We're starting a gait study and need a lower limb walking exoskeleton for it: a powered frame worn round both legs that walks with the person inside. We build it for our own experiments, about two a year. What we study is how far the machine's legs differ from the wearer's, so I need the wearer's own hip, knee and ankle angles logged separately from the machine's. It should follow the wearer through a slow, led walk. Think of a knee going from 5 to 60 degrees and back within 1.5 s, in half-hour sessions. Working range should be hip 15 degrees back to 85 forward, knee 0 to 85, and ankle 12 down to 15 up. Wearers must also be able to shift about 10 degrees sideways over either foot.

Wearers put up to 1,000 N on one foot and lean up to 600 N on both hands together. Each swinging foot lifts about 5 kg of the wearer's leg. Thighs run from 360 to 385 mm between joints, shanks from 370 to 395 mm. Keep the machine under 55 kg and nothing above 1.55 m, so the face stays clear. It has to run from our two bench supplies, 24 V and 30 A each, which stay on the floor. Our overhead hoist can take it while someone steps in, but it should also stand parked by itself. If power drops, or the wearer or a helper hits stop, the legs must hold and not fold.

Parts and outside work should stay under 20,000 dollars a machine. We have a normal university workshop: printers, lathes, welding, mills, saws, a sheet-metal corner and a small electronics bench. In town there are casters, moulders, laser cutters, platers, extruders, sewing shops and board makers, plus the usual catalogues. We'll take it apart often, so make that easy.

## Design

**What the legs have to do**

Three cases size the machine.
- **Standing on one leg.** The pelvis, the swinging leg and its 5 kg come to about 37 kg, hanging 0.40 m inboard of the standing leg. That is 37 × 9.81 × 0.40 = 145 Nm sideways at the hip.
- **A straight leg held level.** The 5 kg at 0.88 m takes 43 Nm. With the foot, links and cylinders I estimate 105 Nm.
- **Bent-knee stance.** I estimate 71 Nm at 20 degrees and 205 Nm at 60 degrees, both to be tested.

**Two skeletons, one for measuring**

Force sensors between wearer and machine could steer it, but they give no wearer angles. So each leg gets two layers. A light inner leg is strapped to the wearer and only measures. The outer leg stands 87 mm further out and carries the drives. Twelve potentiometers read both layers.

The inner hip sits 105 mm below and 26 mm behind the outer hip, so the outer leg cannot simply copy angles. The controller works out where the wearer's ankle is and leads the outer ankle there. If the outer leg overreaches, the inner shank slides open by up to 138 mm and drags on the wearer with only about 10 N. A track on the rod reads that slide.

**Cylinders instead of motors on the joints**

A strain-wave drive for over 200 Nm is over 100 mm across, and six would take most of the 20,000 dollars. I use an electric cylinder across each joint: a 50 mm housing, a planetary stage and a 10 × 4 ball screw. Most of its pieces are turned, and all six share one pattern. The knee has a longer rod and a 6:1 gearbox; the others have 7:1.

Rated screw force at hip and ankle is 0.018 Nm/A × 9.3 A × 7 × 0.9 × 0.9 × 2π / 0.004 m = 1,490 N. The knee has 1,280 N.

| Joint | Longest lever | Rated / peak torque | Speed there |
|---|---|---|---|
| Hip | 70 mm | 104 / 199 Nm | 93°/s |
| Knee | 83 mm | 106 / 258 Nm | 91°/s |
| Ankle | 68 mm | 101 / 140 Nm | 95°/s |

Levers shrink toward the ends of travel. The knee has 71 mm at 20 degrees, so 90 Nm rated against the 71 needed. At 60 degrees it has 255 Nm peak against 205. The hip at 90 degrees has 45 mm, so 67 Nm rated and 129 Nm peak. The motor can lift a level leg but not hold it continuously, so the brake holds it.

The knee cylinder lies in front of the thigh and the ankle cylinder behind the shank. The hip cylinder runs rearward beside the pelvis, which keeps the back of the thigh clear.

**Holding when the power goes**

A ball screw runs backward under load. A spring-applied 0.5 Nm brake on each motor holds 0.5 × 6 × 2π / 0.004 = 4.7 kN at the knee. That is 226 Nm even at the straight knee's 48 mm lever.

Two latching buttons lie in series, one on the box lid for a helper and one behind the wearer's left hand. Their loop alone feeds the relays, the brakes and the enable lines.

**Joints that take the sideways moment**

Each pitch joint is a fork with its two 6 mm cheeks 26 mm apart, centre to centre. The 145 Nm puts 145 / 0.026 = 5.6 kN on each bearing. A thin ball bearing that fits there carries about 2.5 kN. A flanged composite bush on a 20 mm pin carries 20 × 6 × 140 N/mm² = 17 kN and costs little. With 600 N on the hands as well, each bears 11.8 kN.

Sideways shift needs no drive. Free roll pivots at hip and ankle follow the wearer between metal stops: −12 to 15 degrees at the hip and ±12 at the ankle.

**Links that grow with the wearer**

Thigh and shank are each two 40 mm aluminium bars, lapped and bolted on a 15 mm pitch, with two steps of growth. Telescoping tubes would need clamps that can slip. With the thigh lengthened, a single 15 mm half stands alone at a 6.6 mm hole: 145,000 / (33.4 × 15² / 6) = 116 N/mm², against about 276 at yield. The knee cylinder's eye screws out by the same 30 mm, so the knee keeps its range.

**A pelvis hung from the hand grips**

Each leg hangs from an arm that rolls between two hangers on the wearer's grip bar. One bar thus serves as hand rest and leg support. On one leg, with 600 N on the hands, up to 960 N reaches the front hanger, 177 mm ahead of the cross bar. In a 25 mm bar that is 960 × 177 / 1,534 = 111 N/mm². I choose alloy steel because it sags 0.4 mm there, where aluminium would sag 1.3 mm.

The frame behind is a cross bar, two uprights, a top bar and an 8 mm back plate, all bolted. A welded frame would be lighter in screws but would need machining after welding, and would not come apart.

**Electronics on the back**

With the servo electronics on the bench, the tether would carry 13 cores for each of six cylinders, 78 in all. A box on the back needs only four supply conductors. Three motors at 9.7 A draw up to 29.1 A, so each leg takes one supply.

Bench supplies cannot absorb returned energy. Above 27 V a chopper burns it in a 2.2 ohm resistor for each leg, 331 W in bursts. Cables hang in open loops past the joints. Each cylinder ends in a plug tied to its link.

**Making two a year**

Nothing here pays for a mould or die.
- **Plates** (cheeks, foot plates, hangers) are laser-cut, and their holes are then finished.
- **Thick pieces** (hip arm, cross bar, ankle block) are milled from aluminium, with outlines reachable from two sides.
- **Uprights and top bar** are sawn bar.
- **Pins and cylinder pieces** are turned.
- **The control box** is folded steel.
- **Straps** are cut webbing, laced through bought slides.

Motors, screws, bearings, brakes, servo modules and buckles are bought.

**Building it and taking it apart**

The cylinders are built on the bench. The frame and box come next, then grips and hip arms, inner legs and outer legs. The cylinders are pinned in last, before the harness. A knee or ankle cylinder comes off with two clips, two pins and a plug.

**Check against the brief**

- Wearer's angles logged separately: met for sensing, by six inner potentiometers. The tether has no data line, so the log must go out by radio. To be tested.
- Range: met. Hip −20 to 95, knee 0 to 95 (85 once its stop is moved), ankle −15 to 20 degrees. When the shank's length is changed, the ankle's limit switches must be slid along to match.
- Sideways shift: met, at least 12 degrees each way.
- Knee swing: 110 / 91 = 1.2 s at the slowest lever, before acceleration. To be tested. A free walking pace is out of reach.
- Half-hour sessions: to be tested. I estimate 25 to 40 K of housing warming in an hour, and a 50 °C switch ends the walk. From a 20 °C room that leaves 30 K, so the rise in half an hour must be worked out; if it is more, the housings need fins or a fan.
- 1,000 N on one foot: met. It goes through plate and sole to the floor. On the tip of one heel tongue alone it makes 1,000 × 75 / (66 × 8² / 6) = 107 N/mm², against about 205 at yield.
- 600 N on the hands: met on two feet, with at most 111 N/mm² in the grip against about 750 at yield. On one leg it adds 600 × 0.272 = 163 Nm sideways, which brings the lengthened thigh's lap to 246 N/mm² against 276 at yield. That case is to be tested. The thigh and shank bars must be 7075-T6, which costs more but yields at about 460 N/mm²: 460 / 246 = 1.9. Fatigue at the lap's holes, where 116 N/mm² returns with every step, has still to be worked out.
- 5 kg at the foot: met by estimate for lifting, with 129 Nm peak against 105. A level leg cannot be held on rated torque.
- Wearer sizes: met in 15 mm steps, so a joint may sit up to 7.5 mm off. Thigh 360 to 390 mm, shank 368 to 398 mm.
- Mass: about 50 kg by estimate, against 55. That is too close to call met until the pieces' weights are added up. The stainless foot plates weigh about 3 kg each and are the first place to save.
- Height: met, 1.40 m, or 1.46 m with thigh and shank at their longest.
- Bench supplies: not shown at full load. Three motors at full speed take 29.1 A of the 30 and their open brakes 0.4 A, which leaves 0.5 A for relay and logic. Their draw must be summed, and the controller must slow the legs when peaks coincide.
- Hoist and parking: two M10 eye bolts, rated 230 kg each, take the hoist. Parked, heel spurs reach 130 mm behind the ankles and the centre of mass lies about 90 mm behind. It stands with only 40 mm to spare, and its free roll pivots let it lean sideways to their stops, so parking is to be tested. A removable prop with a wide foot must run from the cross bar to the floor behind; its reach and spread have to be worked out.
- Holding on stop: met by estimate, except on one leg in a deep squat. At 60 degrees the knee's brake holds about 390 Nm against 205, or 289 with the links at their longest and 32 kg of machine on top. The motor's 255 Nm peak cannot lift those 289, so the wearer's legs or the hoist must help. At 95 degrees it holds only about 290 Nm, where 1,000 N × 0.324 m asks 324 with thigh and shank at their longest. The stop pin and limit switch that end the knee's bend must therefore move in to 85 degrees, which is all the brief asks. There the brake holds 4.7 kN × 70 mm = 329 Nm against 1,000 N × 0.297 m = 297, but the machine's 32 kg adds 93 Nm if the wearer hangs in the harness. For those 390 Nm the knee needs a brake of more than 0.6 Nm and a screw for more than 5.6 kN static, where the model has 0.5 and 5.5. A stop on one leg at that angle is then to be tested. The roll pivots have no brakes and stay free sideways. There is no hand release, so the wearer leaves by the buckles. The hoist must therefore follow each walk on a short slack line, and take the machine's weight before a buckle opens. That needs a rail over the whole walkway, and the hoist, frame and harness checked for catching machine and wearer together.
- Easy to take apart: met. The frame and links are bolted, and the cylinders pinned and plugged.
- Cost: not costed. The shared cylinder pattern, plain bushes and lack of tooling serve it. A priced list of parts and outside work must come in under 20,000 dollars a machine before we order.

I have not yet put these changes into the model that follows. The bars, knee stops, knee brakes and screws, prop, hoist line and the sums still open hold up its release; the price list holds up only the order.

design.py (build123d, millimetres) builds the pieces and their assembly, and ends with product, the parts list, where each made piece names the folder of its shop programs. Part 1 of 5:

FILE: design.py
"""Tethered two-layer walking exoskeleton with six electric cylinders.

The machine faces -y; the wearer's right leg is at -x. Each outer leg has three driven pitch
joints and two free roll pivots; each inner leg has three free joints that only measure, and a sliding shank.
Leg pieces are drawn in the leg's plane: X rearward, Y up the link, Z across it.
"""

import math
from collections import defaultdict

from build123d import *


# ---------------------------------------------------------------- skeleton
LEG_X = 272  # plane of each outer leg, from the middle
THIGH, SHANK = 440, 385
ANKLE_DROP = 41  # ankle pitch axis to ankle roll axis
FOOT_DROP = 16  # ankle roll axis to the top of the foot plate
ROLL_X, ROLL_UP = 225, 50  # hip roll axis, from the middle and above the hip axis
INNER_X = 185  # plane of each inner leg
INNER_HIP = (26, -105)  # behind and below the outer hip axis
INNER_THIGH, INNER_SHANK = 360, 368
INNER_ANKLE_DROP = 5  # the inner ankle rides this far below the outer one

# Degrees from upright standing: flexion, dorsiflexion and abduction are positive.
RANGES = {"hip roll": (-12, 15), "hip": (-20, 95), "knee": (0, 95), "ankle": (-15, 20), "ankle roll": (-12, 12)}
INNER_RANGES = {"hip": (-28, 110), "knee": (0, 106), "ankle": (-54, 30)}  # beyond all that the outer leg asks, so that no drive meets these light stops
OVERRUN = 1.5  # hard stops of the driven joints lie beyond their limit switches
SIDES = {"right": -1, "left": 1}
POSE = {
    "right": {"hip roll": -10, "hip": 1, "knee": 2, "ankle": 1, "ankle roll": 10},
    "left": {"hip roll": 8, "hip": 27, "knee": 48, "ankle": 8, "ankle roll": 7},
}

# Cylinder pins, each in the frame of its own link.
HIP_TAIL, HIP_ROD = (381, 42), (56, -42)  # on the hip arm and on the thigh
KNEE_TAIL, KNEE_ROD = (-48, 68), (-48, -12)  # on the shank and on the thigh
ANKLE_TAIL, ANKLE_ROD = (68, -7), (52, -55)  # on the ankle block and on the shank

# ---------------------------------------------------------------- fasteners
# Every thread without a lock nut takes medium threadlocker, and every edge is broken by hand; neither is drawn
PITCH = {3: 0.5, 4: 0.7, 5: 0.8, 6: 1.0, 8: 1.25, 10: 1.5}
CLEARANCE = {3: 3.4, 4: 4.5, 5: 5.5, 6: 6.6, 8: 9.0}
TAP_DRILL = {3: 2.5, 4: 3.3, 5: 4.2, 6: 5.0, 8: 6.8, 10: 8.5}
CAP_HEAD = {3: 5.5, 4: 7, 5: 8.5, 6: 10, 8: 13}  # ISO 4762
BUTTON_HEAD = {3: 5.7, 4: 7.6, 5: 9.5, 6: 10.5, 8: 14}  # ISO 7380
SUNK_HEAD = 2.24  # ISO 10642, times the thread
HEX_KEY = {3: 2.5, 4: 3, 5: 4, 6: 5, 8: 6}
DRILL_POINT = 0.3  # height of a 118 degree point, times the diameter
WASHER = {4: (12, 1), 5: (15, 1.2)}  # ISO 7093, under each screw that holds webbing
LEAD_IN = 0.4  # chamfer on bores and shaft ends
PRESS = 0.025  # seats of dowels are reamed this much under size
BUSH_OVERSIZE = 0.025  # wrapped bushes to ISO 3547 are sold over size, and have their running bore once pressed into a seat of nominal size, H7
END_PLAY = 0.2  # of a pitch joint, and at each thrust face of a roll pivot
FINE, RELIEF_W, RELIEF_DEPTH = 1, 2, 0.75  # pitch of the cylinders' threads, and their reliefs

# ---------------------------------------------------------------- outer legs
BAR_W, BAR_T, TONGUE_T = 40, 20, 18
CHEEK_T, CHEEK_R, HORN_R = 6, 24, 13
FORK_W = BAR_T + 2 * CHEEK_T
BAR_GAP, ANKLE_BAR_GAP = 24, 32  # from a joint's axis to the end of the bar between its cheeks
CHEEK_DOWELS, CHEEK_BOLTS, CHEEK_LAP = (10, 68), (26, 52), 78  # from the end of the bar
DOWEL_D, STOP_D = 6, 8
CHEEK_DOWEL_HOLE = 6.03  # the dowels are pressed into the bar, and the cheeks slip over them
LAP_PITCH, LAP_STEPS = 15, 2  # each lap lengthens its link by one or two holes for a taller wearer
LAP_T, LAP_RUN, LAP_ROOT_R = 15, 18, 3  # each half of a lap is this thick, and stays so beyond its rounded root
LAP_GAP = LAP_ROOT_R + 0.2  # from the end of one half to the shoulder of the other
THIGH_LAP, SHANK_LAP = (215, 335), (130, 235)  # below the hip and below the knee
THIGH_LAP_BOLTS, SHANK_LAP_BOLTS = (0, 2, 5, 7), (0, 3, 6)  # the holes that are in use
BEARING_BORE, BEARING_D = 20, 23  # flanged composite bush: it bears 17 kN, and the wearer on one foot puts 5 kN on it
BEARING_FLANGE_D, BEARING_FLANGE_T = 30, 1.5
BEARING_FACE = FORK_W / 2 + BEARING_FLANGE_T  # outer face of each bush, from the leg's plane
PIN_FACE = BEARING_FACE + END_PLAY / 2  # of the pin's collar on one side, and of its shim on the other
SHIM_D, SHIM_T, PIN_WASHER = 28, 1, (13, 24, 2.5)  # DIN 988, picked to give the end play; ISO 7089
JOINT_PIN_GRIP = 2 * PIN_FACE + SHIM_T  # the nut draws its washer against the pin's shoulder, and cannot pinch the fork
PIN_D, PIN_HEAD_D, PIN_HEAD_H, PIN_COLLAR_T = BEARING_BORE - 0.03, 19, 11.5, 3
PIN_SEAT_W, PIN_SEAT_R = 6.1, 9  # a flat across the pin, in which the tongue's set screw holds it and centres the tongue
PIN_THREAD, PIN_PITCH, PIN_TIP, PIN_NECK_D = 12, 1.25, 16, 10.2
PIN_FLATS, PIN_FLATS_H = 17, 8  # a spanner holds the pin while its lock nut is tightened
PIN_SOCKET_D, PIN_SOCKET, PIN_SET_Z = 6.05, 14, 6  # hole for the potentiometer's shaft, and its set screw
CLEVIS_D, CLEVIS_PLAY, CLEVIS_HEAD = 10, 0.04, (14, 3)
CLEVIS_GROOVE = (8, 1)  # DIN 6799 size 8
CLEVIS_END_ROOM = 0.7  # under the clip, since the cheeks are plate as rolled
HIP_STOP_R, HIP_STOP_ANGLE, HIP_STOP_D, HIP_STOP_L, HIP_STOP_PLAY = 29, 75, 12, 55, 0.2  # it goes right through the arm
KNEE_STOP = (45, -29.5)
KNEE_SCREW_ANGLES = (7, 173)  # of the knee pin's set screw, from the rear: one thread for each leg
KNEE_LEVER_BOLTS = [(-42, 22), (-42, -26)]
KNEE_LEVER_FOOT, KNEE_LEVER_TOP = -45, 54
ANKLE_STOP_R = 25
HEEL_FORK_X, HEEL_SLOT_X, ANKLE_SHOULDER = 34, 48, -26

# Roll pivots: ISO 7379 shoulder screws 10, M8, in flanged bushes 10 x 12 x 9. Their shoulders sit in reamed holes, so that no thread is bent.
PIVOT_D, PIVOT_THREAD_L, PIVOT_HEAD = 10, 13, (16, 7)
PIVOT_L, PIVOT_SEAT = 20, 10  # at the hip: so long, and so deep in the arm
PIVOT_TAP_L = PIVOT_SEAT + PIVOT_THREAD_L + 2
ANKLE_PIVOT_L, ANKLE_PIVOT_END, PIVOT_WASHER = 65, 35.5, (8.4, 24, 2)  # one screw through both lugs and the block, to an ISO 7093 washer behind
BUSH_D, BUSH_L, BUSH_FLANGE_D, BUSH_FLANGE_T = 12, 8, 18, 1

LUG_T, LUG_BOLT_X, LUG_RECESS_D, LUG_THREAD_L = 14, 11, 17, 9.5
LUG_FACE = BAR_W / 2 + END_PLAY + BUSH_FLANGE_T
PLATE_OUT, PLATE_IN, PLATE_TOE, PLATE_HEEL, PLATE_T, SOLE_T = 20, 170, -150, 55, 8, 3
PLATE_NOTCH = (25, 18, 10)  # inward of the ankle, wide, deep
SHOE_SCREW = (-56, -55)  # the shoe's outer edge is set against its head
SOLE_HOLE_D = 12  # the lug screws are reached through the sole
FOOT_STRAP_Y, FOOT_STRAP_H, FOOT_STRAP_W, FOOT_STRAP_R = -115, 68, 25, 38
FOOT_SLOTS, FOOT_SLOT, STRAP_TAB = (78, 192), (8, 30), (205, 48)  # inward of the ankle; each slot's size; the tab's reach and width
HEEL_X, HEEL_W, HEEL_END = 110, 66, 130  # a tongue under the shoe's heel
HEEL_SPUR_W = 2 * PLATE_OUT  # as long, in line with the free roll pivot, where the floor bears the machine: its centre of mass lies 90 behind the ankles
HEEL_STOP_Y, HEEL_STOP_L, HEEL_STOP_H, HEEL_STOP_T, HEEL_STOP_R = 70, 50, 40, 3, 3  # keeps the shoe in its strap
HEEL_SCREWS, HEEL_SCREW_Y, HEEL_TRAVEL = (-18, 18), 98, 20  # slots set it to the shoe's size

# ---------------------------------------------------------------- potentiometers, 24 mm, bush M8 x 0.75
POT_D, POT_DEPTH, POT_BUSH_D, POT_BUSH_L, POT_PITCH = 24, 10, 8, 8, 0.75
POT_SHAFT_D, POT_SHAFT_L, POT_TAB, POT_NUT_AF, POT_NUT_H = 6, 25, 11.5, 11, 2.5
POT_LUG_PITCH, POT_LUG_REACH, POT_LUG_Z = 7.5, 22, -3.55
POSTS, POST_D, POST_L, POT_PLATE_T = [(18, 9), (18, -9)], 6, 22, 3

# ---------------------------------------------------------------- electric cylinder, along z from the tail's pin
EYE_R, EYE_T, EYE_BUSH_L = 12.5, 19, 15  # wrapped bush 10 x 12 x 15
HOUSING_D, HOUSING_WALL, HOUSING_THREAD = 50, 2, 47
CAP_Z, HOUSING_Z, TAIL_END, TAIL_HOLLOW_D = 17, 21, 29, 40
GROMMET_Z, GROMMET_D = 92, 14  # beside the gearbox, where the cores have room to turn
GROMMET_LIP, GROMMET_L = (17, 1.2), 12  # the lip inside the wall takes the pigtail's pull, and the sleeve outside its bending
HOUSING_SEAM = (41, 1, 0.3)
BRAKE_D, BRAKE_L, MOTOR_D, MOTOR_L, GEARBOX_D, GEARBOX_L = 39, 18, 45, 42, 36, 20
MOTOR_FACE = HOUSING_Z + 1 + BRAKE_L + MOTOR_L + GEARBOX_L
LOCK_SCREW_Z, LOCK_SCREW_ANGLES, LOCK_THREAD_L = (25.5, MOTOR_FACE + 3.5), (135, 225), 4.5  # screws through the housing lock its two threads
MOTOR_BOSS, MOTOR_BOLT_R, MOTOR_SHAFT_D, MOTOR_SHAFT_L = (22, 2.5), 14, 8, 12
MOTOR_PLATE_T, MOTOR_PLATE_WEB = 10.5, 5
THRUST_BORE, THRUST_D, THRUST_W, THRUST_RING_D = 15, 28, 10, 19.2  # double-row angular contact bearing 3902
THRUST_SHOULDER_D = 25  # touches its outer ring only
HEAD_Z = MOTOR_FACE + MOTOR_PLATE_T
THRUST_Z = HEAD_Z - 2  # the bearing stands proud of the head and centres the motor plate
CONE_Z, NECK_Z, NECK_D, HEAD_END = 120, 128, 34, 134
HEAD_BOLT_R, HEAD_BOLT_Z, HEAD_SCREW_RECESS, MOTOR_SCREW_RECESS = 19.5, 122, 6, 6.5
COUPLING_Z, COUPLING_END, COUPLING_D = 105, 128.5, 19
CROSS_PIN, DRIVE_PIN_Z, SCREW_PIN_Z, FORK_END = (3, 16), 106.6, 124.5, 108.6
CIRCLIP_GROOVE = (14.3, 1.1)  # DIN 471 15 x 1
SCREW_D, SCREW_LEAD, SCREW_JOURNAL, SCREW_END, SCREW_TIP_D = 10, 4, 12, 284, 6
GUIDE_L, TIP_GROOVE = 5, (4, 0.7)  # DIN 6799 size 4
NUT_Z, NUT_D, NUT_L, NUT_THREAD, NUT_NOSE = 129.5, 21, 20, 18, 8  # rod fully in
NUT_SHOULDER = NUT_Z + NUT_L
PISTON_L, PISTON_LIP, MAGNET = 16, 1.5, (22.1, 25, 4)
TUBE_D, TUBE_BORE, TUBE_Z, TUBE_END = 30, 26, 123, 292
TUBE_PLAY = 0.3  # of the guides that slide in drawn tube
HEAD_RELIEF_D = TUBE_D + 0.3
NOSE_THREAD, NOSE_SPIGOT, NOSE_COLLAR, WIPER_CORD = 27, 9, 4, 1.5
ROD_D, ROD_BORE, ROD_Z, ROD_END = 22, 17, NUT_SHOULDER + PISTON_LIP, 301
ROD_TAPER_L = 1.5  # a lead-in of 15 degrees for the wiper, ISO 3601-2
EYE_NECK, EYE_PLUG = 16, 9
KNEE_ROD_EXTRA, EYE_NUT = 36, (24, 5)  # the knee's rod is longer by this, and its eye has a lock nut
KNEE_EYE_PLUG = EYE_NUT[1] + LAP_STEPS * LAP_PITCH + EYE_PLUG  # that eye screws out as far as the thigh is lengthened
CLOSED = ROD_END + EYE_NECK  # between pins
SWITCH, SWITCH_BAND = (6, 4.5, 16), (0.4, 6)  # reed switch, set by sliding its band along the guide tube
SWITCH_REACH = 4.5  # a reed is open while the ring magnet is within this of its middle, so it sits this far beyond its limit
TORQUE_PER_AMP, IDLE_AMPS, RATED_AMPS, MOTOR_RPM, WINDING_OHMS = 0.018, 0.4, 9.7, 12000, 0.06  # at the motor's shaft
GEAR_RATIO = {"hip": 7, "knee": 6, "ankle": 7}  # one planetary stage; the knee swings furthest in a step
PEAK_AMPS = {"hip": 18.2, "knee": 23, "ankle": 13.2}  # set in each servo module, which falls back to the rated current as the winding warms
BRAKE_TORQUE, BRAKE_AMPS = 0.5, 0.25  # it holds 4.7 kN at the knee's rod: 390 N m at 60 degrees and 290 at 95
# Heat: holding its rated torque a cylinder makes 8 W, and in a walk about 10 W, which warms its anodised housing by 25 to 40 K in an hour.
# Rated torque and top speed come together only for a stroke. At 50 C on the housing the controller ends the step, and rests on the brakes.
GEAR_EFFICIENCY, SCREW_EFFICIENCY = 0.9, 0.9

# ---------------------------------------------------------------- pelvis and back frame, from the middle of the hip axis
ARM_T, ARM_FRONT, ARM_REAR, ARM_TOP, ARM_BOTTOM = 36, -22, 395, 72, 12
FINGER_ROOM, FINGER_FLOOR = (5, 137), 54  # the arm is cut away under the grip, so that it cannot pinch
ARM_BLOCK_REAR, ARM_BLOCK_BOTTOM, ARM_RECESS = 42, -35, (26, 7)
ARM_FACE = LEG_X - ROLL_X - ARM_T / 2  # from the arm's outer face to the leg's plane
HIP_PIN_GRIP = PIN_FACE + ARM_FACE + ARM_T - ARM_RECESS[1]
ANCHOR_L, ANCHOR_H, ANCHOR_WINDOW, ANCHOR_BOLT, ANCHOR_PIN_L = 28, 60, 30, 23, 30
ANCHOR_TILT, ANCHOR_CORNER = 14, 3.5  # in line with the hip cylinder
ANCHOR_BORE, ANCHOR_BORE_L = 18, 5.5  # H7, in both faces of the arm, which serves either leg
ANCHOR_SPIGOT_D, ANCHOR_SPIGOT_L = ANCHOR_BORE - 0.04, 5  # takes the hip cylinder's push and pull into that bore
GRIP_D, GRIP_X, GRIP_UP, GRIP_DOWELS = 25, 219, 97, (-8.5, 8.5)
GRIP_PIN, GRIP_PIN_DEPTH = (6, 60), 63  # through the cross bar and the grip
GRIP_SEAT_D, GRIP_THREAD_L, GRIP_DOWEL_DEPTH = GRIP_D + 0.05, 14, 9.5  # the grip is bright bar as drawn
HANGER_T, HANGER_R = 8, 14
HANGER_DOWEL_HOLE = 4.1  # slips over the grip's two dowels
FRAME_Y, FRAME_T = 150, 25  # front face and thickness of both cross bars
CROSS_BOTTOM, CROSS_TOP, CROSS_END, CROSS_HOOK = 15, 120, 260, 52
TOP_BAR_Z, TOP_BAR_H, TOP_BAR_END = 445, 30, 178
EYE_BOLT_X, EYE_BOLT_L, EYE_THREAD_L = 40, 17, 20  # DIN 580 M10: the machine hangs by these while the wearer steps in and out
UPRIGHT_W, UPRIGHT_FOOT, UPRIGHT_HEAD, UPRIGHT_BOLT = 40, (172, 38), (120, TOP_BAR_Z), 62
BACK_W, BACK_T, BACK_BOTTOM, BACK_TOP = 200, 8, -48, 460
BACK_BOLTS = [(x, z) for x in (-70, 70) for z in (35, 100, TOP_BAR_Z)]
PAD_SIZE, PAD_Z = (160, 300, 20), 270

# The wearer's stop button stands on the cross bar, right behind the left hand
POD, POD_CORNER, POD_POCKET, POD_TOP_T = (56, 38, 48), 5, (32, 24, 8.5), 3
POD_SCREWS, POD_THREAD_L, POD_GLAND_Z, HAND_STOP_D, HAND_STOP_HOLE = (-22, 22), 13, 9, 16, 16.25

# ---------------------------------------------------------------- control box, seen from behind
BOX_W, BOX_H, BOX_DEPTH, BOX_T, BOX_BEND_R, BOX_Z = 190, 296, 81.5, 1.5, 1.5, 276
BOX_POSTS = [(x, y) for x in (-86, 86) for y in (-138, 138)]
BOX_PORT_Z, INLET_X, GLAND_X, STOP_BUTTON_Y = 56, 0, 55, 96
SIDE_GLAND, RESISTOR_AT = (0, 62), (-82, 62)  # on the side walls: up the box, and above its floor
RESISTOR_BODY, RESISTOR_FOOT_T, RESISTOR_LUGS = (49, 14.2, 14.8), 2.5, 72
RESISTOR_HOLES = [(-19.85, -10.7), (19.85, 10.7)]
LID_T = 5  # of acrylic, which lets the radio through
BOARD_T, BOARD_LIFT, BOARD_EDGE, BOARD_HOLE_D = 1.6, 8, 4.5, 3.2
DRIVER_SIZE, DRIVER_AT = (84, 170), [(-45, -40), (45, -40)]
CONTROL_SIZE, CONTROL_AT = (156, 88), (0, 96)

# Sockets, each from the middle of its board.
CHANNEL_Y = {"hip": 20.5, "knee": -20.5, "ankle": 53.5}
MODULE_X, MODULE_SIZE, MODULE_GRID = -19, (43.2, 31.8), 2.54  # the servo modules
PHASE_SOCKET, SIGNAL_SOCKET = (15, 6), (18, -10)  # from the middle of each channel's row
SOCKET_PEGS, SOCKET_PEG_D = [(3.18, -8.02), (3.18, 8.02)], 3  # of a Mega-Fit socket with four poles
RESISTOR_PITCH, RESISTOR_PIN_D = 5, 1.8  # of an XT30 socket
SUPPLY_SOCKET, SUPPLY_PITCH, RESISTOR_SOCKET, DRIVER_HEADER = (0, -78), 7.2, (0, -43), (0, 77)
LID_STOP_SOCKET, HAND_STOP_SOCKET = (-30.5, 74.5), (30.5, 74.5)
CONTROL_HEADER, POT_SOCKETS = (43.5, -35), [(x, y) for y in (-8, 14) for x in (42, 55, 68)]  # on both sides

# ---------------------------------------------------------------- inner skeleton
LINK_W, LINK_T, LINK_BOSS_R = 20, 10, 15  # it only measures: off the wearer's leg it bears about 60 N sideways at the ankle
SLOT_W, SLOT_DEPTH, INNER_FORK_W = 10.4, 17, 26
FORK_IN = -SLOT_W / 2 - 5  # the faces of a fork, outward of its slot's middle
FORK_OUT = FORK_IN + INNER_FORK_W
FORK_MID = (FORK_IN + FORK_OUT) / 2
INNER_PIN_D, INNER_PIN_L, INNER_BORE_L, INNER_PIN_HOLE = 10, 19.7, 20, CLEARANCE[4]
INNER_STOP_R, INNER_STOP_D = 12.2, 4
INNER_HANGER_STEP, INNER_HANGER_TOP, INNER_HANGER_BOLTS = 40, 115, (83, 105)
INNER_HANGER_BACK, INNER_HANGER_FACE = 1, ROLL_X - ARM_T / 2 - INNER_X
KNEE_FORK_L, ANKLE_FORK_L, INNER_ROD_D, INNER_SOCKET_D = 95, 198, 12, 12.1
# The inner leg is set to the wearer in the outer leg's steps: its thigh at a lap, and its shank by drawing the rod out of its socket
INNER_LAP, INNER_LAP_SCREWS, INNER_LAP_R = (165, 255), (0, 3), 1  # below the inner hip; the holes that are in use; its roots
INNER_SOCKET, ROD_SCREW_Y = 35 + LAP_STEPS * LAP_PITCH, LAP_PITCH - KNEE_FORK_L
# The inner hip lies below the outer one, so the outer leg does not copy the inner angles: the controller works out from them where the wearer's ankle is,
# and leads the outer ankle there. The ankle fork slides on its rod if the outer leg overreaches; a track reads that, and the controller takes it back
INNER_TRAVEL, SLIDER_BORE, SLIDER_BUSH = 138, (13, 171), (14, 20)
GUIDE_SCREW_DEPTH, KEYWAY = 24, (5.1, 2)  # a screw in the rod's keyway keeps the fork from turning and ends its travel; its nylon tip is set to drag 10 N
TRACK_W, TRACK_T, TRACK_SEAT, TRACK_TOP = 7, 0.7, 4, 105  # a membrane potentiometer on a flat: that far from the rod's axis, and below the knee
TRACK_WIPER_D, TRACK_WIPER_TIP = 4, 1
FEELER_TIP, FEELER_EYE_D = (-48, -16), 8  # tied to the wearer's shoe

# ---------------------------------------------------------------- straps and harness
WEBBING_T, LEG_STRAP_W, ANKLE_STRAP_W = 2, 38, 25
THIGH_STRAP, KNEE_STRAP, ANKLE_STRAP = (172, 170), (146, 130), (118, 112)  # across, and front to back
THIGH_STRAP_Y, KNEE_STRAP_Y, ANKLE_STRAP_Y = -115, -318, 95
STRAP_TAIL_L, SLIDE_L, SLIDE_T, SLIDE_BAR = 46, 26, 4, 4
LAYER, FOLD_R = WEBBING_T + 0.1, 1.5 * WEBBING_T  # from one layer of webbing to the next, and its tightest turn
TAIL_TURN = 50  # a loop's free end lies back on it for so many degrees
STRAP_KEEPER_L, STRAP_KEEPER_WALL, STRAP_KEEPER_TURN = 10, 2, 42  # a ring that holds a thigh strap's free end down
SLIDE_FOOT = LAYER + WEBBING_T  # a harness slide is sewn on by a foot, and stands clear of two layers
BELT_W, BELT_T, BELT_Z, BELT_HALF, BELT_FRONT = 57, 3, -15, 165, -115
BELT_LAYER, BELT_FOLD_R, BELT_RAIL, BELT_PLAY = BELT_T + 0.1, 1.5 * BELT_T, 3, 0.5
BUCKLE_BAR_X, KEEPER_AT, BELT_LOOP_AT = 34.5, 0.34, 0.83  # from the middle; and along the belt's slanted front
KEEPER_PITCH, KEEPER_BAR_D, KEEPER_WAVE = 11, 4, 4  # both layers weave through the three bars of a keeper, which holds them by friction
SHOULDER_T, SHOULDER_W, SHOULDER_OUT, SHOULDER_TOP, HARNESS_W = 5, 62, 174, 503, 25
HARNESS_Z, CHEST_Z, CHEST_W = 70, 380, 20
BELT_BUCKLE, CHEST_BUCKLE = (56, BELT_W + 2 * (BELT_PLAY + BELT_RAIL), 10), (42, CHEST_W + 6, 7.5)
HARNESS_TURN_R, CHEST_ENDS = 50, (10, 60)  # under the arm; a chest strap's sewn end and its free end, from the middle
SHOULDER_BAND_Z, SHOULDER_BAND_L, SHOULDER_STRIP_L, BELT_LOOP_W = 418, 54, 3, 20

# ---------------------------------------------------------------- cables
DRIVE_CABLE_D, POT_LEAD_D, CORE_D, POWER_WIRE_D, STOP_CABLE_D, TETHER_D = 8, 3, 1.6, 3.6, 5, 11
THIGH_TIES, KNEE_TIE, SHANK_TIES = (-165, -191), -346, (-168, -245)  # below the hip and below the knee
KNEE_BUNDLE_X = 14  # the ankle's cables are tied on the thigh's outer face, this far behind its middle, and pass outside the knee's fork
INNER_THIGH_TIES, INNER_SHANK_TIES = (-190, -260), (-178, -250)
THIGH_BUNDLE, SHANK_BUNDLE, INNER_BUNDLE = 16.4, 10, 5
DRIVE_PLUG_D, DRIVE_PLUG_L, DRIVE_PLUG_NUT, DRIVE_PLUG_JOINT = 19, 74, (15, 12), 6  # the mated pair that ends each cylinder's pigtail
HIP_PLUG_AT, KNEE_PLUG_AT = 225, -275  # tied under the hip arm, and behind the thigh; the ankle's lies in the shank's lower tie
LOOM_SAG = {"right": 215, "left": 175}
LOOM_SLOTS = {  # radius and angle of each cable in its leg's gland
    "hip": (5.2, 180), "knee": (5.2, 60), "ankle": (5.2, -60), "hip pot": (9.2, 15), "knee pot": (9.2, -15), "ankle pot": (9.2, -105),
    "inner hip pot": (9.2, 105), "inner knee pot": (9.2, 135), "inner ankle pot": (9.2, -135),
}


# ---------------------------------------------------------------- outlines
def polar(radius, degrees):
    return Vector(radius * math.cos(math.radians(degrees)), radius * math.sin(math.radians(degrees)))


def straights(circles, closed=True):
    """The straight runs (start, end, heading) of a line led anticlockwise round circles (x, y, r); r < 0 is a hollow."""
    runs = []
    for (x1, y1, r1), (x2, y2, r2) in zip(circles, circles[1:] + circles[:1] * closed):
        heading = math.degrees(math.atan2(y2 - y1, x2 - x1) - math.asin((r2 - r1) / math.hypot(x2 - x1, y2 - y1)))
        runs.append((Vector(x1, y1) + polar(r1, heading - 90), Vector(x2, y2) + polar(r2, heading - 90), heading))
    return runs


def turn_between(before, after, radius):
    """Degrees through which the line turns on a circle between two runs."""
    return (after[2] - before[2]) % 360 if radius > 0 else -((before[2] - after[2]) % 360)


def trace(circles, shift=0.0, closed=True):
    """The edges of that line, shifted to its left."""
    runs, edges = straights(circles, closed), []
    for k, (start, end, heading) in enumerate(runs):
        aside = polar(shift, heading + 90)
        edges.append(Edge.make_line(start + aside, end + aside))
        x, y, r = circles[(k + 1) % len(circles)]
        if r:
            turn = turn_between(runs[k], runs[(k + 1) % len(runs)], r)
            edges.append(Edge.make_three_point_arc(*(Vector(x, y) + polar(r - shift, heading - 90 + turn * f) for f in (0, 0.5, 1))))
    return edges


def outline(circles):
    return Face(Wire(trace(circles)))


def band(circles, thickness):
    """The edge of a strap whose middle is led round the circles."""
    left, right = (trace(circles, side * thickness / 2, closed=False) for side in (1, -1))
    ends = [Edge.make_line(left[0] @ 0, right[0] @ 0), Edge.make_line(left[-1] @ 1, right[-1] @ 1)]
    return Face(Wire(left + right + ends))


def on_run(circles, index, along, lift):
    """A plane on a strap's straight run, lifted to its right: x along the run, z away from the strap."""
    start, end, heading = straights(circles, closed=False)[index]
    return Plane(start + (end - start) * along + polar(lift, heading - 90), x_dir=polar(1, heading), z_dir=polar(1, heading - 90))


def half_section(profile):
    """The face in XZ inside (r, z) points; a third value is the radius of an arc that ends there."""
    with BuildSketch(Plane.XZ) as section:
        with BuildLine():
            for a, b in zip(profile, profile[1:] + profile[:1]):
                RadiusArc(a[:2], b[:2], -b[2]) if len(b) > 2 else Line(a[:2], b[:2])
        make_face()
    return section.sketch


def bush_profile(bore, outside, start, end, edge=LEAD_IN):
    """Half section of a sleeve with its four edges chamfered."""
    a, b = bore / 2, outside / 2
    return [(a + edge, start), (b - edge, start), (b, start + edge), (b, end - edge), (b - edge, end), (a + edge, end), (a, end - edge), (a, start + edge)]


def blind_hole(d, depth):
    """The room of a drilled hole down -z, with its point."""
    return Solid.revolve(half_section([(0, 0), (0, -depth - DRILL_POINT * d), (d / 2, -depth), (d / 2, 0)]).face(), 360, Axis.Z)


def tapped_hole(d, depth):
    """The room of a blind tapped hole down -z, drilled three pitches deeper."""
    return blind_hole(TAP_DRILL[d], depth + 3 * PITCH[d]) + Solid.make_cylinder(d / 2, depth, Plane.XY.offset(-depth))


def seat(d, length):
    """The room of a bore through a plate that is centred on z = 0, with a lead-in at both ends."""
    r, z = d / 2, length / 2
    profile = [(0, -z), (r + LEAD_IN, -z), (r, LEAD_IN - z), (r, z - LEAD_IN), (r + LEAD_IN, z), (0, z)]
    return Solid.revolve(half_section(profile).face(), 360, Axis.Z)


def stop_notch(radius, pin, start, end, floor, corner):
    """The notch in a tongue's rim in which a stop pin travels from one angle to the other."""
    low, high, far = polar(pin / 2, start - 90), polar(pin / 2, end + 90), 2 * radius
    with BuildSketch() as notch:
        Polygon(low, low + polar(far, start), polar(2 * far, (start + end) / 2), high + polar(far, end), high, align=None)
        Circle(floor, mode=Mode.SUBTRACT)
        fillet(notch.vertices().filter_by(lambda v: math.hypot(v.X, v.Y) < radius), corner)
    return notch.sketch


def across(at, way):
    """A place at a point, with its z along a direction."""
    return Plane(at, z_dir=way).location


def radial(radius, z, angles):
    """Places round the z axis that point away from it."""
    return [across(polar(radius, angle) + Vector(0, 0, z), polar(1, angle)) for angle in angles]


def corners(size, edge):
    return [(x * (size[0] / 2 - edge), y * (size[1] / 2 - edge)) for x in (-1, 1) for y in (-1, 1)]


# ================================================================ pelvis and back frame
ROLL_AXIS, GRIP_AXIS = Vector(ROLL_X, ROLL_UP), Vector(GRIP_X, GRIP_UP)
UPRIGHT_RUN = Vector(UPRIGHT_HEAD) - Vector(UPRIGHT_FOOT)
UPRIGHT_HOLES = (0, UPRIGHT_BOLT, UPRIGHT_RUN.length)
UPRIGHT_POINTS = [Vector(UPRIGHT_FOOT) + UPRIGHT_RUN.normalized() * along for along in UPRIGHT_HOLES]
GRIP_PIN_Y = FRAME_Y + FRAME_T / 2
GRIP_ENDS = (ARM_FRONT - END_PLAY - BUSH_FLANGE_T, ARM_REAR + END_PLAY + BUSH_FLANGE_T)


def cross_bar_outline():
    """Each end hooks over a hip arm, and its flanks are the stops of the hip roll.

    On one leg the arm bears on the lower flank and on the hook at once, so that the grip takes none of that moment.
    """
    adduction, abduction = RANGES["hip roll"]
    face, roof = ARM_T / 2, ARM_TOP + 5.5

    def flank(angle, z, way=-1):
        rise = z - ROLL_UP
        return ROLL_X + way * face / math.cos(math.radians(angle)) - rise * math.tan(math.radians(angle)), z

    apex = ROLL_AXIS - polar(face / math.cos(math.radians(abduction - adduction) / 2), (abduction + adduction) / 2)
    half = [flank(adduction, CROSS_BOTTOM), (apex.X, apex.Y), flank(abduction, roof)]
    half += [flank(adduction, roof, 1), flank(adduction, CROSS_HOOK, 1), (CROSS_END, CROSS_HOOK), (CROSS_END, CROSS_TOP)]
    with BuildSketch() as plate:
        Polygon(*half, *[(-x, z) for x, z in reversed(half)], align=None)
        fillet(plate.vertices().filter_by(lambda v: math.isclose(v.Y, roof) or math.isclose(v.Y, apex.Y)), 6.5)
        fillet(plate.vertices().filter_by(lambda v: math.isclose(v.Y, CROSS_HOOK)), 4)
        fillet(plate.vertices().group_by(Axis.Y)[-1], 6)
    return plate.sketch


CROSS_BAR_THREADS = {
    8: [(side * p.X, p.Y) for side in (-1, 1) for p in UPRIGHT_POINTS[:2]],
    6: [at for at in BACK_BOLTS if at[1] < CROSS_TOP],
    5: [(side * (SHOULDER_OUT - HARNESS_W / 2), HARNESS_Z) for side in (-1, 1)],
}
POD_THREADS = [(x - GRIP_X, CROSS_TOP, 0) for x in POD_SCREWS]


def make_cross_bar():
    with BuildPart() as bar:
        extrude(cross_bar_outline(), FRAME_T / 2, both=True)
        with Locations((-GRIP_X, GRIP_UP), (GRIP_X, GRIP_UP)):
            add(seat(GRIP_SEAT_D, FRAME_T), mode=Mode.SUBTRACT)
        for d, points in CROSS_BAR_THREADS.items():
            with Locations(*points):
                Hole(d / 2)
        for side in (-1, 1):
            with Locations(across((side * CROSS_END, GRIP_UP, 0), (side, 0, 0))):
                add(blind_hole(GRIP_PIN[0] - PRESS, GRIP_PIN_DEPTH + 1), mode=Mode.SUBTRACT)
            with Locations(across((side * GRIP_X, CROSS_TOP, 0), (0, 1, 0))):
                Hole(8 / 2, CROSS_TOP - GRIP_UP)  # a set screw takes up the grip's play
        with Locations(*[across(at, (0, 1, 0)) for at in POD_THREADS]):
            add(tapped_hole(4, POD_THREAD_L), mode=Mode.SUBTRACT)
    return bar.part


TOP_BAR_THREADS = [(UPRIGHT_HEAD[0], 8), (BACK_BOLTS[-1][0], 6), (SHOULDER_OUT - SHOULDER_W / 2, 5)]
EYE_BOLT_SEATS = [(side * EYE_BOLT_X, TOP_BAR_H / 2, 0) for side in (-1, 1)]


def make_top_bar():
    with BuildPart() as bar:
        Box(2 * TOP_BAR_END, TOP_BAR_H, FRAME_T)
        for x, d in TOP_BAR_THREADS:
            with Locations((-x, 0), (x, 0)):
                Hole(d / 2)
        with Locations(*[across(at, (0, 1, 0)) for at in EYE_BOLT_SEATS]):
            add(tapped_hole(10, EYE_THREAD_L), mode=Mode.SUBTRACT)
    return bar.part


def make_stop_pod():
    """Holds the wearer's stop button; the cross bar closes it from below"""
    with BuildPart() as pod:
        with BuildSketch():
            RectangleRounded(*POD[:2], POD_CORNER)
        extrude(amount=POD[2])
        with BuildSketch():
            RectangleRounded(*POD_POCKET)
        extrude(amount=POD[2] - POD_TOP_T, mode=Mode.SUBTRACT)
        Hole(HAND_STOP_HOLE / 2)
        with Locations(*[(x, 0) for x in POD_SCREWS]):
            Hole(CLEARANCE[4] / 2)
        with Locations(across((0, POD[1] / 2, POD_GLAND_Z), (0, 1, 0))):
            Hole(SMALL_GLAND_D / 2, POD[1] / 2)
    return pod.part


def make_upright():
    with BuildPart() as bar:
        with Locations((UPRIGHT_RUN.length / 2, 0)):
            Box(UPRIGHT_RUN.length + UPRIGHT_W, UPRIGHT_W, FRAME_T)
        with Locations(*[(x, 0) for x in UPRIGHT_HOLES]):
            Hole(CLEARANCE[8] / 2)
    return bar.part


BELT_BOLTS = [(-60, BELT_Z), (60, BELT_Z)]


def make_back_plate():
    with BuildPart() as plate:
        with BuildSketch():
            with Locations((0, (BACK_TOP + BACK_BOTTOM) / 2)):
                RectangleRounded(BACK_W, BACK_TOP - BACK_BOTTOM, 12)
        extrude(amount=BACK_T)
        with Locations(*BACK_BOLTS):
            Hole(CLEARANCE[6] / 2)
        with Locations(*BELT_BOLTS):
            Hole(5 / 2)
        with Locations(*[across((x, BOX_Z + y, 0), (0, 0, -1)) for x, y in BOX_POSTS]):
            CounterSinkHole(CLEARANCE[4] / 2, SUNK_HEAD * 4 / 2, counter_sink_angle=90)
    return plate.part


def make_back_pad():
    with BuildPart() as pad:
        with BuildSketch():
            RectangleRounded(PAD_SIZE[0], PAD_SIZE[1], 30)
        extrude(amount=PAD_SIZE[2])
    return pad.part


def make_grip():
    """The hand rest, along z; it also carries both roll hangers."""
    front, rear = GRIP_ENDS
    with BuildPart() as grip:
        with Locations((0, 0, (front + rear) / 2)):
            Cylinder(GRIP_D / 2, rear - front)
        chamfer(grip.edges().filter_by(GeomType.CIRCLE), LEAD_IN)
        for z, way in ((front, -1), (rear, 1)):
            with Locations(across((0, 0, z), (0, 0, way))):
                add(tapped_hole(8, GRIP_THREAD_L), mode=Mode.SUBTRACT)
            with Locations(*[across((x, 0, z), (0, 0, way)) for x in GRIP_DOWELS]):
                add(blind_hole(4 - PRESS, GRIP_DOWEL_DEPTH), mode=Mode.SUBTRACT)
        with Locations(across((0, 0, GRIP_PIN_Y), (1, 0, 0))):
            Hole(GRIP_PIN[0] / 2)
    return grip.part


HANGER_TOP = GRIP_AXIS - ROLL_AXIS


def make_roll_hanger():
    with BuildPart() as plate:
        extrude(outline([(0, 0, HANGER_R), (HANGER_TOP.X, HANGER_TOP.Y, HANGER_R)]), HANGER_T / 2, both=True)
        add(seat(BUSH_D, HANGER_T), mode=Mode.SUBTRACT)
        with Locations(HANGER_TOP):
            Hole(CLEARANCE[8] / 2)
            with Locations(*[(x, 0) for x in GRIP_DOWELS]):
                Hole(HANGER_DOWEL_HOLE / 2)
    return plate.part


HIP_STOP = polar(HIP_STOP_R, HIP_STOP_ANGLE)
ARM_HANGER_BOLTS = [(INNER_HIP[0], INNER_HIP[1] + y) for y in INNER_HANGER_BOLTS]
ARM_ANCHOR_BOLTS = [tuple(Vector(HIP_TAIL) + polar(ANCHOR_BOLT, ANCHOR_TILT + turn))[:2] for turn in (-90, 90)]
ARM_OUTLINE = [
    (ARM_FRONT + 2, ARM_BLOCK_BOTTOM + 2, 2), (ARM_BLOCK_REAR - 2, ARM_BLOCK_BOTTOM + 2, 2), (ARM_BLOCK_REAR + 12, ARM_BOTTOM - 12, -12),
    (ARM_REAR - 2, ARM_BOTTOM + 2, 2), (ARM_REAR - 2, ARM_TOP - 2, 2), (FINGER_ROOM[1] + 3, ARM_TOP - 3, 3), (FINGER_ROOM[1] - 12, FINGER_FLOOR + 10, -10),
    (FINGER_ROOM[0] + 12, FINGER_FLOOR + 10, -10), (FINGER_ROOM[0] - 3, ARM_TOP - 3, 3), (ARM_FRONT + 2, ARM_TOP - 2, 2),
]


def make_hip_arm():
    """Rolls between its hangers, and carries the hip pin, the hip cylinder and the inner leg. The same on both sides."""
    with BuildPart() as arm:
        extrude(outline(ARM_OUTLINE), ARM_T / 2, both=True)
        with Locations(*[across((0, 0, side * ARM_T / 2), (0, 0, side)) for side in (-1, 1)]):
            CounterBoreHole(BEARING_BORE / 2, ARM_RECESS[0] / 2, ARM_RECESS[1])
        with Locations(HIP_STOP):
            add(seat(HIP_STOP_D - PRESS, ARM_T), mode=Mode.SUBTRACT)
        with Locations(*ARM_HANGER_BOLTS, *ARM_ANCHOR_BOLTS):
            Hole(CLEARANCE[6] / 2)
        with Locations(*[across((*HIP_TAIL, side * ARM_T / 2), (0, 0, side)) for side in (-1, 1)]):
            Hole(ANCHOR_BORE / 2, ANCHOR_BORE_L)
        chamfer(arm.edges(Select.LAST).group_by(lambda edge: abs(edge.center().Z))[-1], LEAD_IN)
        with Locations(across((ARM_FRONT, ROLL_UP, 0), (-1, 0, 0)), across((ARM_REAR, ROLL_UP, 0), (1, 0, 0))):
            add(tapped_hole(8, PIVOT_TAP_L), mode=Mode.SUBTRACT)
            Hole(PIVOT_D / 2, PIVOT_SEAT)
        with Locations(across((ARM_FRONT, 0, 0), (-1, 0, 0))):
            Hole(6 / 2, -ARM_FRONT)
    return arm.part


ANCHOR_SEAT = FORK_W / 2 - ANCHOR_PIN_L  # where the shoulder screw seats


def make_hip_anchor():
    """The clevis for the hip cylinder's tail"""
    with BuildPart() as anchor:
        with BuildSketch(Plane.XY.offset(-ARM_FACE)):
            Rectangle(ANCHOR_L, ANCHOR_H)
        extrude(amount=ARM_FACE + FORK_W / 2)
        with BuildSketch(Plane.XY.offset(-ARM_FACE)):
            Circle(ANCHOR_SPIGOT_D / 2)
        extrude(amount=-ANCHOR_SPIGOT_L)
        with BuildSketch(Plane.YZ):
            RectangleRounded(ANCHOR_WINDOW, BAR_T, ANCHOR_CORNER)
        extrude(amount=ANCHOR_L, both=True, mode=Mode.SUBTRACT)
        with Locations((0, 0, FORK_W / 2)):
            CounterBoreHole(8 / 2, CLEVIS_D / 2, ANCHOR_PIN_L)
        with Locations((0, -ANCHOR_BOLT), (0, ANCHOR_BOLT)):
            Hole(CLEARANCE[6] / 2)
    return anchor.part


HIP_SPACER_L = ARM_FACE + ARM_RECESS[1] - PIN_FACE - SHIM_T
HIP_SPACER_PROFILE = bush_profile(BEARING_BORE + 0.1, ARM_RECESS[0] - 0.5, 0, HIP_SPACER_L)


def make_hip_spacer():
    """Sits in the arm's recess, and holds the thigh off the arm."""
    with BuildPart() as spacer:
        revolve(half_section(HIP_SPACER_PROFILE), Axis.Z)
    return spacer.part


# ================================================================ outer legs
def lap_holes(lap):
    return [-(lap[0] + LAP_PITCH * (k + 0.5)) for k in range((lap[1] - lap[0]) // LAP_PITCH)]


def cheek_holes(end, way, offsets):
    """Holes that hold a pair of cheeks to the end of a bar that runs on in direction way."""
    return [(0, end + way * offset) for offset in offsets]


def bar_outline(top, bottom, tongue=False):
    with BuildSketch() as shape:
        with Locations((0, (top + bottom) / 2)):
            Rectangle(BAR_W, top - bottom)
        if tongue:
            with Locations((0, bottom)):
                Circle(BAR_W / 2)
    return shape.sketch


def link_bar(top, bottom, thickness, lap, lap_at_top, cheek_end=None, tongue=False):
    """Half of a link, from y = top down to y = bottom. It laps the other half in the leg's plane."""
    way, root = (1, -lap[1]) if lap_at_top else (-1, -lap[0])
    with BuildPart() as bar:
        extrude(Pos(0, 0, -way * thickness / 2) * bar_outline(top, bottom, tongue), thickness / 2 + LAP_T, dir=(0, 0, way))
        with BuildSketch(Plane.YZ):
            # The lap is cut from one face, and the rest of the bar is thinned from the other.
            with Locations((root + way * (THIGH / 2 - LAP_GAP), -way * LAP_T), (root - way * (THIGH / 2 + LAP_RUN), way * (thickness / 2 + LAP_T))):
                RectangleRounded(THIGH, 2 * LAP_T, LAP_ROOT_R)
        extrude(amount=BAR_W, both=True, mode=Mode.SUBTRACT)
        with Locations(*[(0, y) for y in lap_holes(lap)]):
            Hole(CLEARANCE[6] / 2)
        if tongue:
            with Locations((0, bottom)):
                add(seat(BEARING_BORE, thickness), mode=Mode.SUBTRACT)
            with Locations(*[Pos(0, bottom) * place for place in radial(BAR_W / 2, 0, KNEE_SCREW_ANGLES)]):
                Hole(6 / 2, BAR_W / 2)
        else:
            with Locations(*cheek_holes(*cheek_end, CHEEK_BOLTS)):
                Hole(CLEARANCE[6] / 2)
            with Locations(*cheek_holes(*cheek_end, CHEEK_DOWELS)):
                Hole((DOWEL_D - PRESS) / 2)
    return bar.part


def make_upper_thigh_bar():
    return link_bar(-BAR_GAP, -THIGH_LAP[1], BAR_T, THIGH_LAP, False, (-BAR_GAP, -1))


def make_lower_thigh_bar():
    return link_bar(-THIGH_LAP[0], -THIGH, TONGUE_T, THIGH_LAP, True, tongue=True)


def make_upper_shank_bar():
    return link_bar(-BAR_GAP, -SHANK_LAP[1], BAR_T, SHANK_LAP, False, (-BAR_GAP, -1))


def make_lower_shank_bar():
    return link_bar(-SHANK_LAP[0], ANKLE_BAR_GAP - SHANK, BAR_T, SHANK_LAP, True, (ANKLE_BAR_GAP - SHANK, 1))


HIP_CHEEK_PINS = {CLEVIS_D: [HIP_ROD, KNEE_ROD]}
KNEE_CHEEK_PINS = {CLEVIS_D: [KNEE_TAIL, ANKLE_ROD], STOP_D - PRESS: [KNEE_STOP]}
ANKLE_CHEEK_PINS = {STOP_D - PRESS: [(0, ANKLE_STOP_R)]}


def cheek(shape, bar_end, pins, bolts=()):
    """One of a joint's two side plates: the bush's seat, post threads, and the holes for its bar and its pins."""
    with BuildPart() as plate:
        extrude(shape, CHEEK_T / 2, both=True)
        add(seat(BEARING_D, CHEEK_T), mode=Mode.SUBTRACT)
        with Locations(*POSTS):
            Hole(3 / 2)
        with Locations(*cheek_holes(*bar_end, CHEEK_BOLTS), *bolts):
            Hole(CLEARANCE[6] / 2)
        with Locations(*cheek_holes(*bar_end, CHEEK_DOWELS)):
            Hole(CHEEK_DOWEL_HOLE / 2)
        for d, points in pins.items():
            with Locations(*points):
                Hole(d / 2)
    return plate.part


def cheek_foot(y):
    return [(3 - BAR_W / 2, y + 3, 3), (BAR_W / 2 - 3, y + 3, 3)]


def make_hip_cheek():
    low, high = RANGES["hip"]
    rim = [*cheek_foot(-BAR_GAP - CHEEK_LAP), (26, -78, -6), (*HIP_ROD, HORN_R), (47.5, -27.5, -3), (23, 18, 8), (0, 4, 30), (*KNEE_ROD, HORN_R), (-28, -34, -8)]
    beyond = OVERRUN - math.degrees(HIP_STOP_PLAY / HIP_STOP_R)
    start, end, far = HIP_STOP_ANGLE + low - beyond, HIP_STOP_ANGLE + high + beyond, 2 * HIP_STOP_R
    with BuildSketch() as notch:  # its round ends cradle the stop pin
        Polygon((0, 0), polar(far, start), polar(far, (start + end) / 2), polar(far, end - 5), align=None)
        Circle(HIP_STOP_R, mode=Mode.SUBTRACT)
        SlotArc(CenterArc((0, 0), HIP_STOP_R, start, end - start), HIP_STOP_D + 2 * HIP_STOP_PLAY)
    return cheek(outline(rim) - notch.sketch, (-BAR_GAP, -1), HIP_CHEEK_PINS)


KNEE_LEVER_FRONT = KNEE_TAIL[0] - HORN_R

def make_knee_cheek():
    rim = [
        *cheek_foot(-BAR_GAP - CHEEK_LAP), (26, -88, -6), (*ANKLE_ROD, HORN_R), (*KNEE_STOP, 10), (0, 0, CHEEK_R), (-29, 44, -6),
        (*KNEE_TAIL, HORN_R), (KNEE_LEVER_FRONT + 3, KNEE_LEVER_FOOT + 3, 3), (-24, KNEE_LEVER_FOOT - 4, -4),
    ]
    return cheek(outline(rim), (-BAR_GAP, -1), KNEE_CHEEK_PINS, KNEE_LEVER_BOLTS)


def make_ankle_cheek():
    top = ANKLE_BAR_GAP + CHEEK_LAP - 3
    rim = [(0, 0, CHEEK_R), (BAR_W / 2 + 20, 36, -20), (BAR_W / 2 - 3, top, 3), (3 - BAR_W / 2, top, 3), (-BAR_W / 2 - 20, 36, -20)]
    return cheek(outline(rim), (ANKLE_BAR_GAP, 1), ANKLE_CHEEK_PINS)


KNEE_LEVER_OUTLINE = [
    (KNEE_LEVER_FRONT + 3, KNEE_LEVER_FOOT + 3, 3), (-24, KNEE_LEVER_FOOT + 3, 3), (-24, 28, 3), (-39, KNEE_LEVER_TOP - 14, 3), (KNEE_LEVER_FRONT + 3, KNEE_LEVER_TOP - 3, 3),
]


def make_knee_lever():
    """Fills the horns of the knee cheeks; its rear face stops the knee from bending backward."""
    with BuildPart() as lever:
        extrude(outline(KNEE_LEVER_OUTLINE), BAR_T / 2, both=True)
        with Locations(*KNEE_LEVER_BOLTS):
            Hole(CLEARANCE[6] / 2)
    return lever.part


def ankle_block_outline():
    """The block's lower edges land on the foot plate at both ends of the ankle roll."""
    tilt = math.radians(RANGES["ankle roll"][1])
    sole = -ANKLE_DROP - (FOOT_DROP - FORK_W / 2 * math.sin(tilt)) / math.cos(tilt)
    low, high = RANGES["ankle"]
    half = BAR_W / 2
    rim = [(-half, sole, 0), (half, sole, 0), (half + 4.5, ANKLE_SHOULDER - 0.5, -4.5), (*ANKLE_TAIL, EYE_R), (34, 6, -10), (0, 9, half)]
    return outline(rim) - stop_notch(ANKLE_STOP_R, STOP_D, 90 + low - OVERRUN, 90 + high + OVERRUN, 19, 3.5)


def make_ankle_block():
    with BuildPart() as block:
        extrude(ankle_block_outline(), FORK_W / 2, both=True)
        with Locations((HEEL_FORK_X, ANKLE_SHOULDER, -FORK_W / 2), (HEEL_FORK_X, ANKLE_SHOULDER, FORK_W / 2)):
            Box(80, 80, FORK_W - TONGUE_T, align=(Align.MAX, Align.MIN, Align.CENTER), mode=Mode.SUBTRACT)  # the tongue
        with Locations((HEEL_SLOT_X, 0)):
            Box(60, 60, BAR_T, align=(Align.MIN, Align.CENTER, Align.CENTER), mode=Mode.SUBTRACT)  # the heel's clevis
        add(seat(BEARING_BORE, TONGUE_T), mode=Mode.SUBTRACT)
        with Locations(ANKLE_TAIL):
            Hole(CLEVIS_D / 2)
        with Locations(across((0, -ANKLE_DROP, 0), (1, 0, 0))):
            Hole(PIVOT_D / 2)
        with Locations((0, -ANKLE_DROP, FORK_W / 2)):
            Hole(5 / 2, FORK_W / 2)
        with Locations(across((-BAR_W / 2, 0, 0), (-1, 0, 0))):
            Hole(6 / 2, BAR_W / 2)
    return block.part


LUG_OUTLINE = [(-FORK_W / 2, -FOOT_DROP, 0), (FORK_W / 2, -FOOT_DROP, 0), (0, 0, FORK_W / 2)]


def make_foot_lug():
    """Stands on the foot plate, before or behind the ankle block; z points away from the block."""
    with BuildPart() as lug:
        extrude(outline(LUG_OUTLINE), LUG_T)
        with Locations((0, 0, LUG_T)):
            CounterBoreHole(BUSH_D / 2, LUG_RECESS_D / 2, LUG_T - BUSH_L)
        with Locations(*[across((x, -FOOT_DROP, LUG_T / 2), (0, -1, 0)) for x in (-LUG_BOLT_X, LUG_BOLT_X)]):
            add(tapped_hole(5, LUG_THREAD_L), mode=Mode.SUBTRACT)
    return lug.part


LUG_BOLTS = [(x, way * (LUG_FACE + LUG_T / 2)) for x in (-LUG_BOLT_X, LUG_BOLT_X) for way in (-1, 1)]
HEEL_BOLTS = [(x - HEEL_X, HEEL_SCREW_Y) for x in HEEL_SCREWS]
SHOE_X = sum(FOOT_SLOTS) / 2


def foot_outline():
    with BuildSketch() as sole:
        with Locations(((PLATE_OUT - PLATE_IN) / 2, (PLATE_TOE + PLATE_HEEL) / 2)):
            Rectangle(PLATE_OUT + PLATE_IN, PLATE_HEEL - PLATE_TOE)
        with Locations((-STRAP_TAB[0] / 2, FOOT_STRAP_Y)):
            Rectangle(*STRAP_TAB)
        with Locations((-HEEL_X, HEEL_END / 2)):
            Rectangle(HEEL_W, HEEL_END)
        with Locations((0, HEEL_END / 2)):
            Rectangle(HEEL_SPUR_W, HEEL_END)
        with Locations((-PLATE_NOTCH[0], PLATE_TOE)):
            Rectangle(PLATE_NOTCH[1], 2 * PLATE_NOTCH[2], mode=Mode.SUBTRACT)
        fillet(sole.vertices(), 4)
    return sole.sketch


def make_left_foot_plate():
    """Its top lies on z = 0, under the ankle roll axis."""
    with BuildPart() as plate:
        extrude(foot_outline(), PLATE_T, dir=(0, 0, -1))
        with Locations(*[across((x, y, -PLATE_T), (0, 0, -1)) for x, y in LUG_BOLTS]):
            CounterSinkHole(CLEARANCE[5] / 2, SUNK_HEAD * 5 / 2, counter_sink_angle=90)
        with BuildSketch(), Locations(*[(-x, FOOT_STRAP_Y) for x in FOOT_SLOTS]):
            RectangleRounded(*FOOT_SLOT, 2)
        extrude(amount=-PLATE_T, mode=Mode.SUBTRACT)
        with Locations(*HEEL_BOLTS, SHOE_SCREW):
            Hole(5 / 2)
    return plate.part


def make_right_foot_plate():
    return mirror(make_left_foot_plate(), Plane.YZ)


def make_sole():
    """Glued under a foot plate; turned over for the other foot"""
    with BuildPart() as sole:
        extrude(foot_outline(), SOLE_T / 2, both=True)
        with Locations(*LUG_BOLTS):
            Hole(SOLE_HOLE_D / 2)
        with BuildSketch(), Locations((-SHOE_X, FOOT_STRAP_Y)):
            RectangleRounded(FOOT_SLOTS[1] - FOOT_SLOTS[0] + FOOT_SLOT[0], FOOT_SLOT[1], 2)  # the strap runs here, clear of the floor
        extrude(amount=SOLE_T, both=True, mode=Mode.SUBTRACT)
    return sole.part


HEEL_BEND = HEEL_STOP_T + HEEL_STOP_R
HEEL_STOP_PATH = [
    (HEEL_STOP_Y + HEEL_STOP_L, HEEL_STOP_T / 2, 0), (HEEL_STOP_Y + HEEL_BEND, HEEL_BEND, HEEL_STOP_T / 2 - HEEL_BEND), (HEEL_STOP_Y + HEEL_STOP_T / 2, HEEL_STOP_H, 0),
]


def make_heel_stop():
    """An angle behind the shoe"""
    with BuildPart() as stop:
        extrude(Plane.YZ * band(HEEL_STOP_PATH, HEEL_STOP_T), HEEL_W / 2, both=True)
        with BuildSketch(), Locations(*[(x, HEEL_SCREW_Y) for x in HEEL_SCREWS]):
            SlotCenterToCenter(HEEL_TRAVEL, CLEARANCE[5], rotation=90)
        extrude(amount=HEEL_STOP_T, mode=Mode.SUBTRACT)
    return stop.part


def pin_profile(grip):
    """A joint pin: its collar stands on z = 0, and its head takes the potentiometer's shaft."""
    r, collar, head, thread, neck = PIN_D / 2, SHIM_D / 2, PIN_HEAD_D / 2, PIN_THREAD / 2, PIN_NECK_D / 2
    tip = -grip - PIN_WASHER[2] - PIN_TIP
    return [
        (0, tip), (neck, tip), (thread, tip + 0.9), (thread, -grip - RELIEF_W), (neck, -grip - RELIEF_W), (neck, -grip), (r - LEAD_IN, -grip), (r, LEAD_IN - grip), (r, 0),
        (collar, 0), (collar, PIN_COLLAR_T), (head, PIN_COLLAR_T), (head, PIN_HEAD_H - LEAD_IN), (head - LEAD_IN, PIN_HEAD_H), (0, PIN_HEAD_H),
    ]


def joint_pin(grip, seat_depth):
    with BuildPart() as pin:
        revolve(half_section(pin_profile(grip)), Axis.Z)
        with Locations((-PIN_SEAT_R, 0, -seat_depth)):
            Box(PIN_D, PIN_D, PIN_SEAT_W, align=(Align.MAX, Align.CENTER, Align.CENTER), mode=Mode.SUBTRACT)
        with Locations((-PIN_FLATS, 0, PIN_HEAD_H), (PIN_FLATS, 0, PIN_HEAD_H)):
            Box(PIN_FLATS, PIN_HEAD_D, 2 * PIN_FLATS_H, mode=Mode.SUBTRACT)
        with Locations((0, 0, PIN_HEAD_H)):
            add(blind_hole(PIN_SOCKET_D, PIN_SOCKET), mode=Mode.SUBTRACT)
        with Locations(across((0, PIN_HEAD_D / 2, PIN_SET_Z), (0, 1, 0))):
            Hole(3 / 2, PIN_HEAD_D / 2)
    return pin.part


HIP_PIN_SEAT = PIN_FACE + LEG_X - ROLL_X


def make_hip_pin():
    return joint_pin(HIP_PIN_GRIP, HIP_PIN_SEAT)


def make_joint_pin():
    return joint_pin(JOINT_PIN_GRIP, PIN_FACE)


CLEVIS_R, CLIP_Z = (CLEVIS_D - CLEVIS_PLAY) / 2, -FORK_W - CLEVIS_END_ROOM
CLEVIS_PIN_PROFILE = [
    (0, CLIP_Z - 3.5), (CLEVIS_R - 0.8, CLIP_Z - 3.5), (CLEVIS_R, CLIP_Z - 2.7), (CLEVIS_R, CLIP_Z - CLEVIS_GROOVE[1] - 0.05), (CLEVIS_GROOVE[0] / 2, CLIP_Z - CLEVIS_GROOVE[1] - 0.05),
    (CLEVIS_GROOVE[0] / 2, CLIP_Z), (CLEVIS_R, CLIP_Z), (CLEVIS_R, 0), (CLEVIS_HEAD[0] / 2, 0), (CLEVIS_HEAD[0] / 2, CLEVIS_HEAD[1]), (0, CLEVIS_HEAD[1]),
]


def make_clevis_pin():
    with BuildPart() as pin:
        revolve(half_section(CLEVIS_PIN_PROFILE), Axis.Z)
    return pin.part


def make_sensor_plate():
    with BuildPart() as plate:
        extrude(outline([(0, 0, 16), (*POSTS[1], 5), (*POSTS[0], 5)]), POT_PLATE_T)
        Hole((POT_BUSH_D + 0.3) / 2)
        with Locations((-POT_TAB, 0), (POT_TAB, 0)):
            Hole(3 / 2)
        with Locations(*POSTS):
            Hole(CLEARANCE[3] / 2)
    return plate.part


# ================================================================ electric cylinder
def male_thread(d, shoulder, end):
    """From a shoulder over the relief to the chamfered end of a fine thread."""
    way, root = math.copysign(1, end - shoulder), d / 2 - RELIEF_DEPTH
    return [(root, shoulder), (root, shoulder + way * RELIEF_W), (d / 2, shoulder + way * RELIEF_W), (d / 2, end - way * RELIEF_DEPTH), (root, end)]
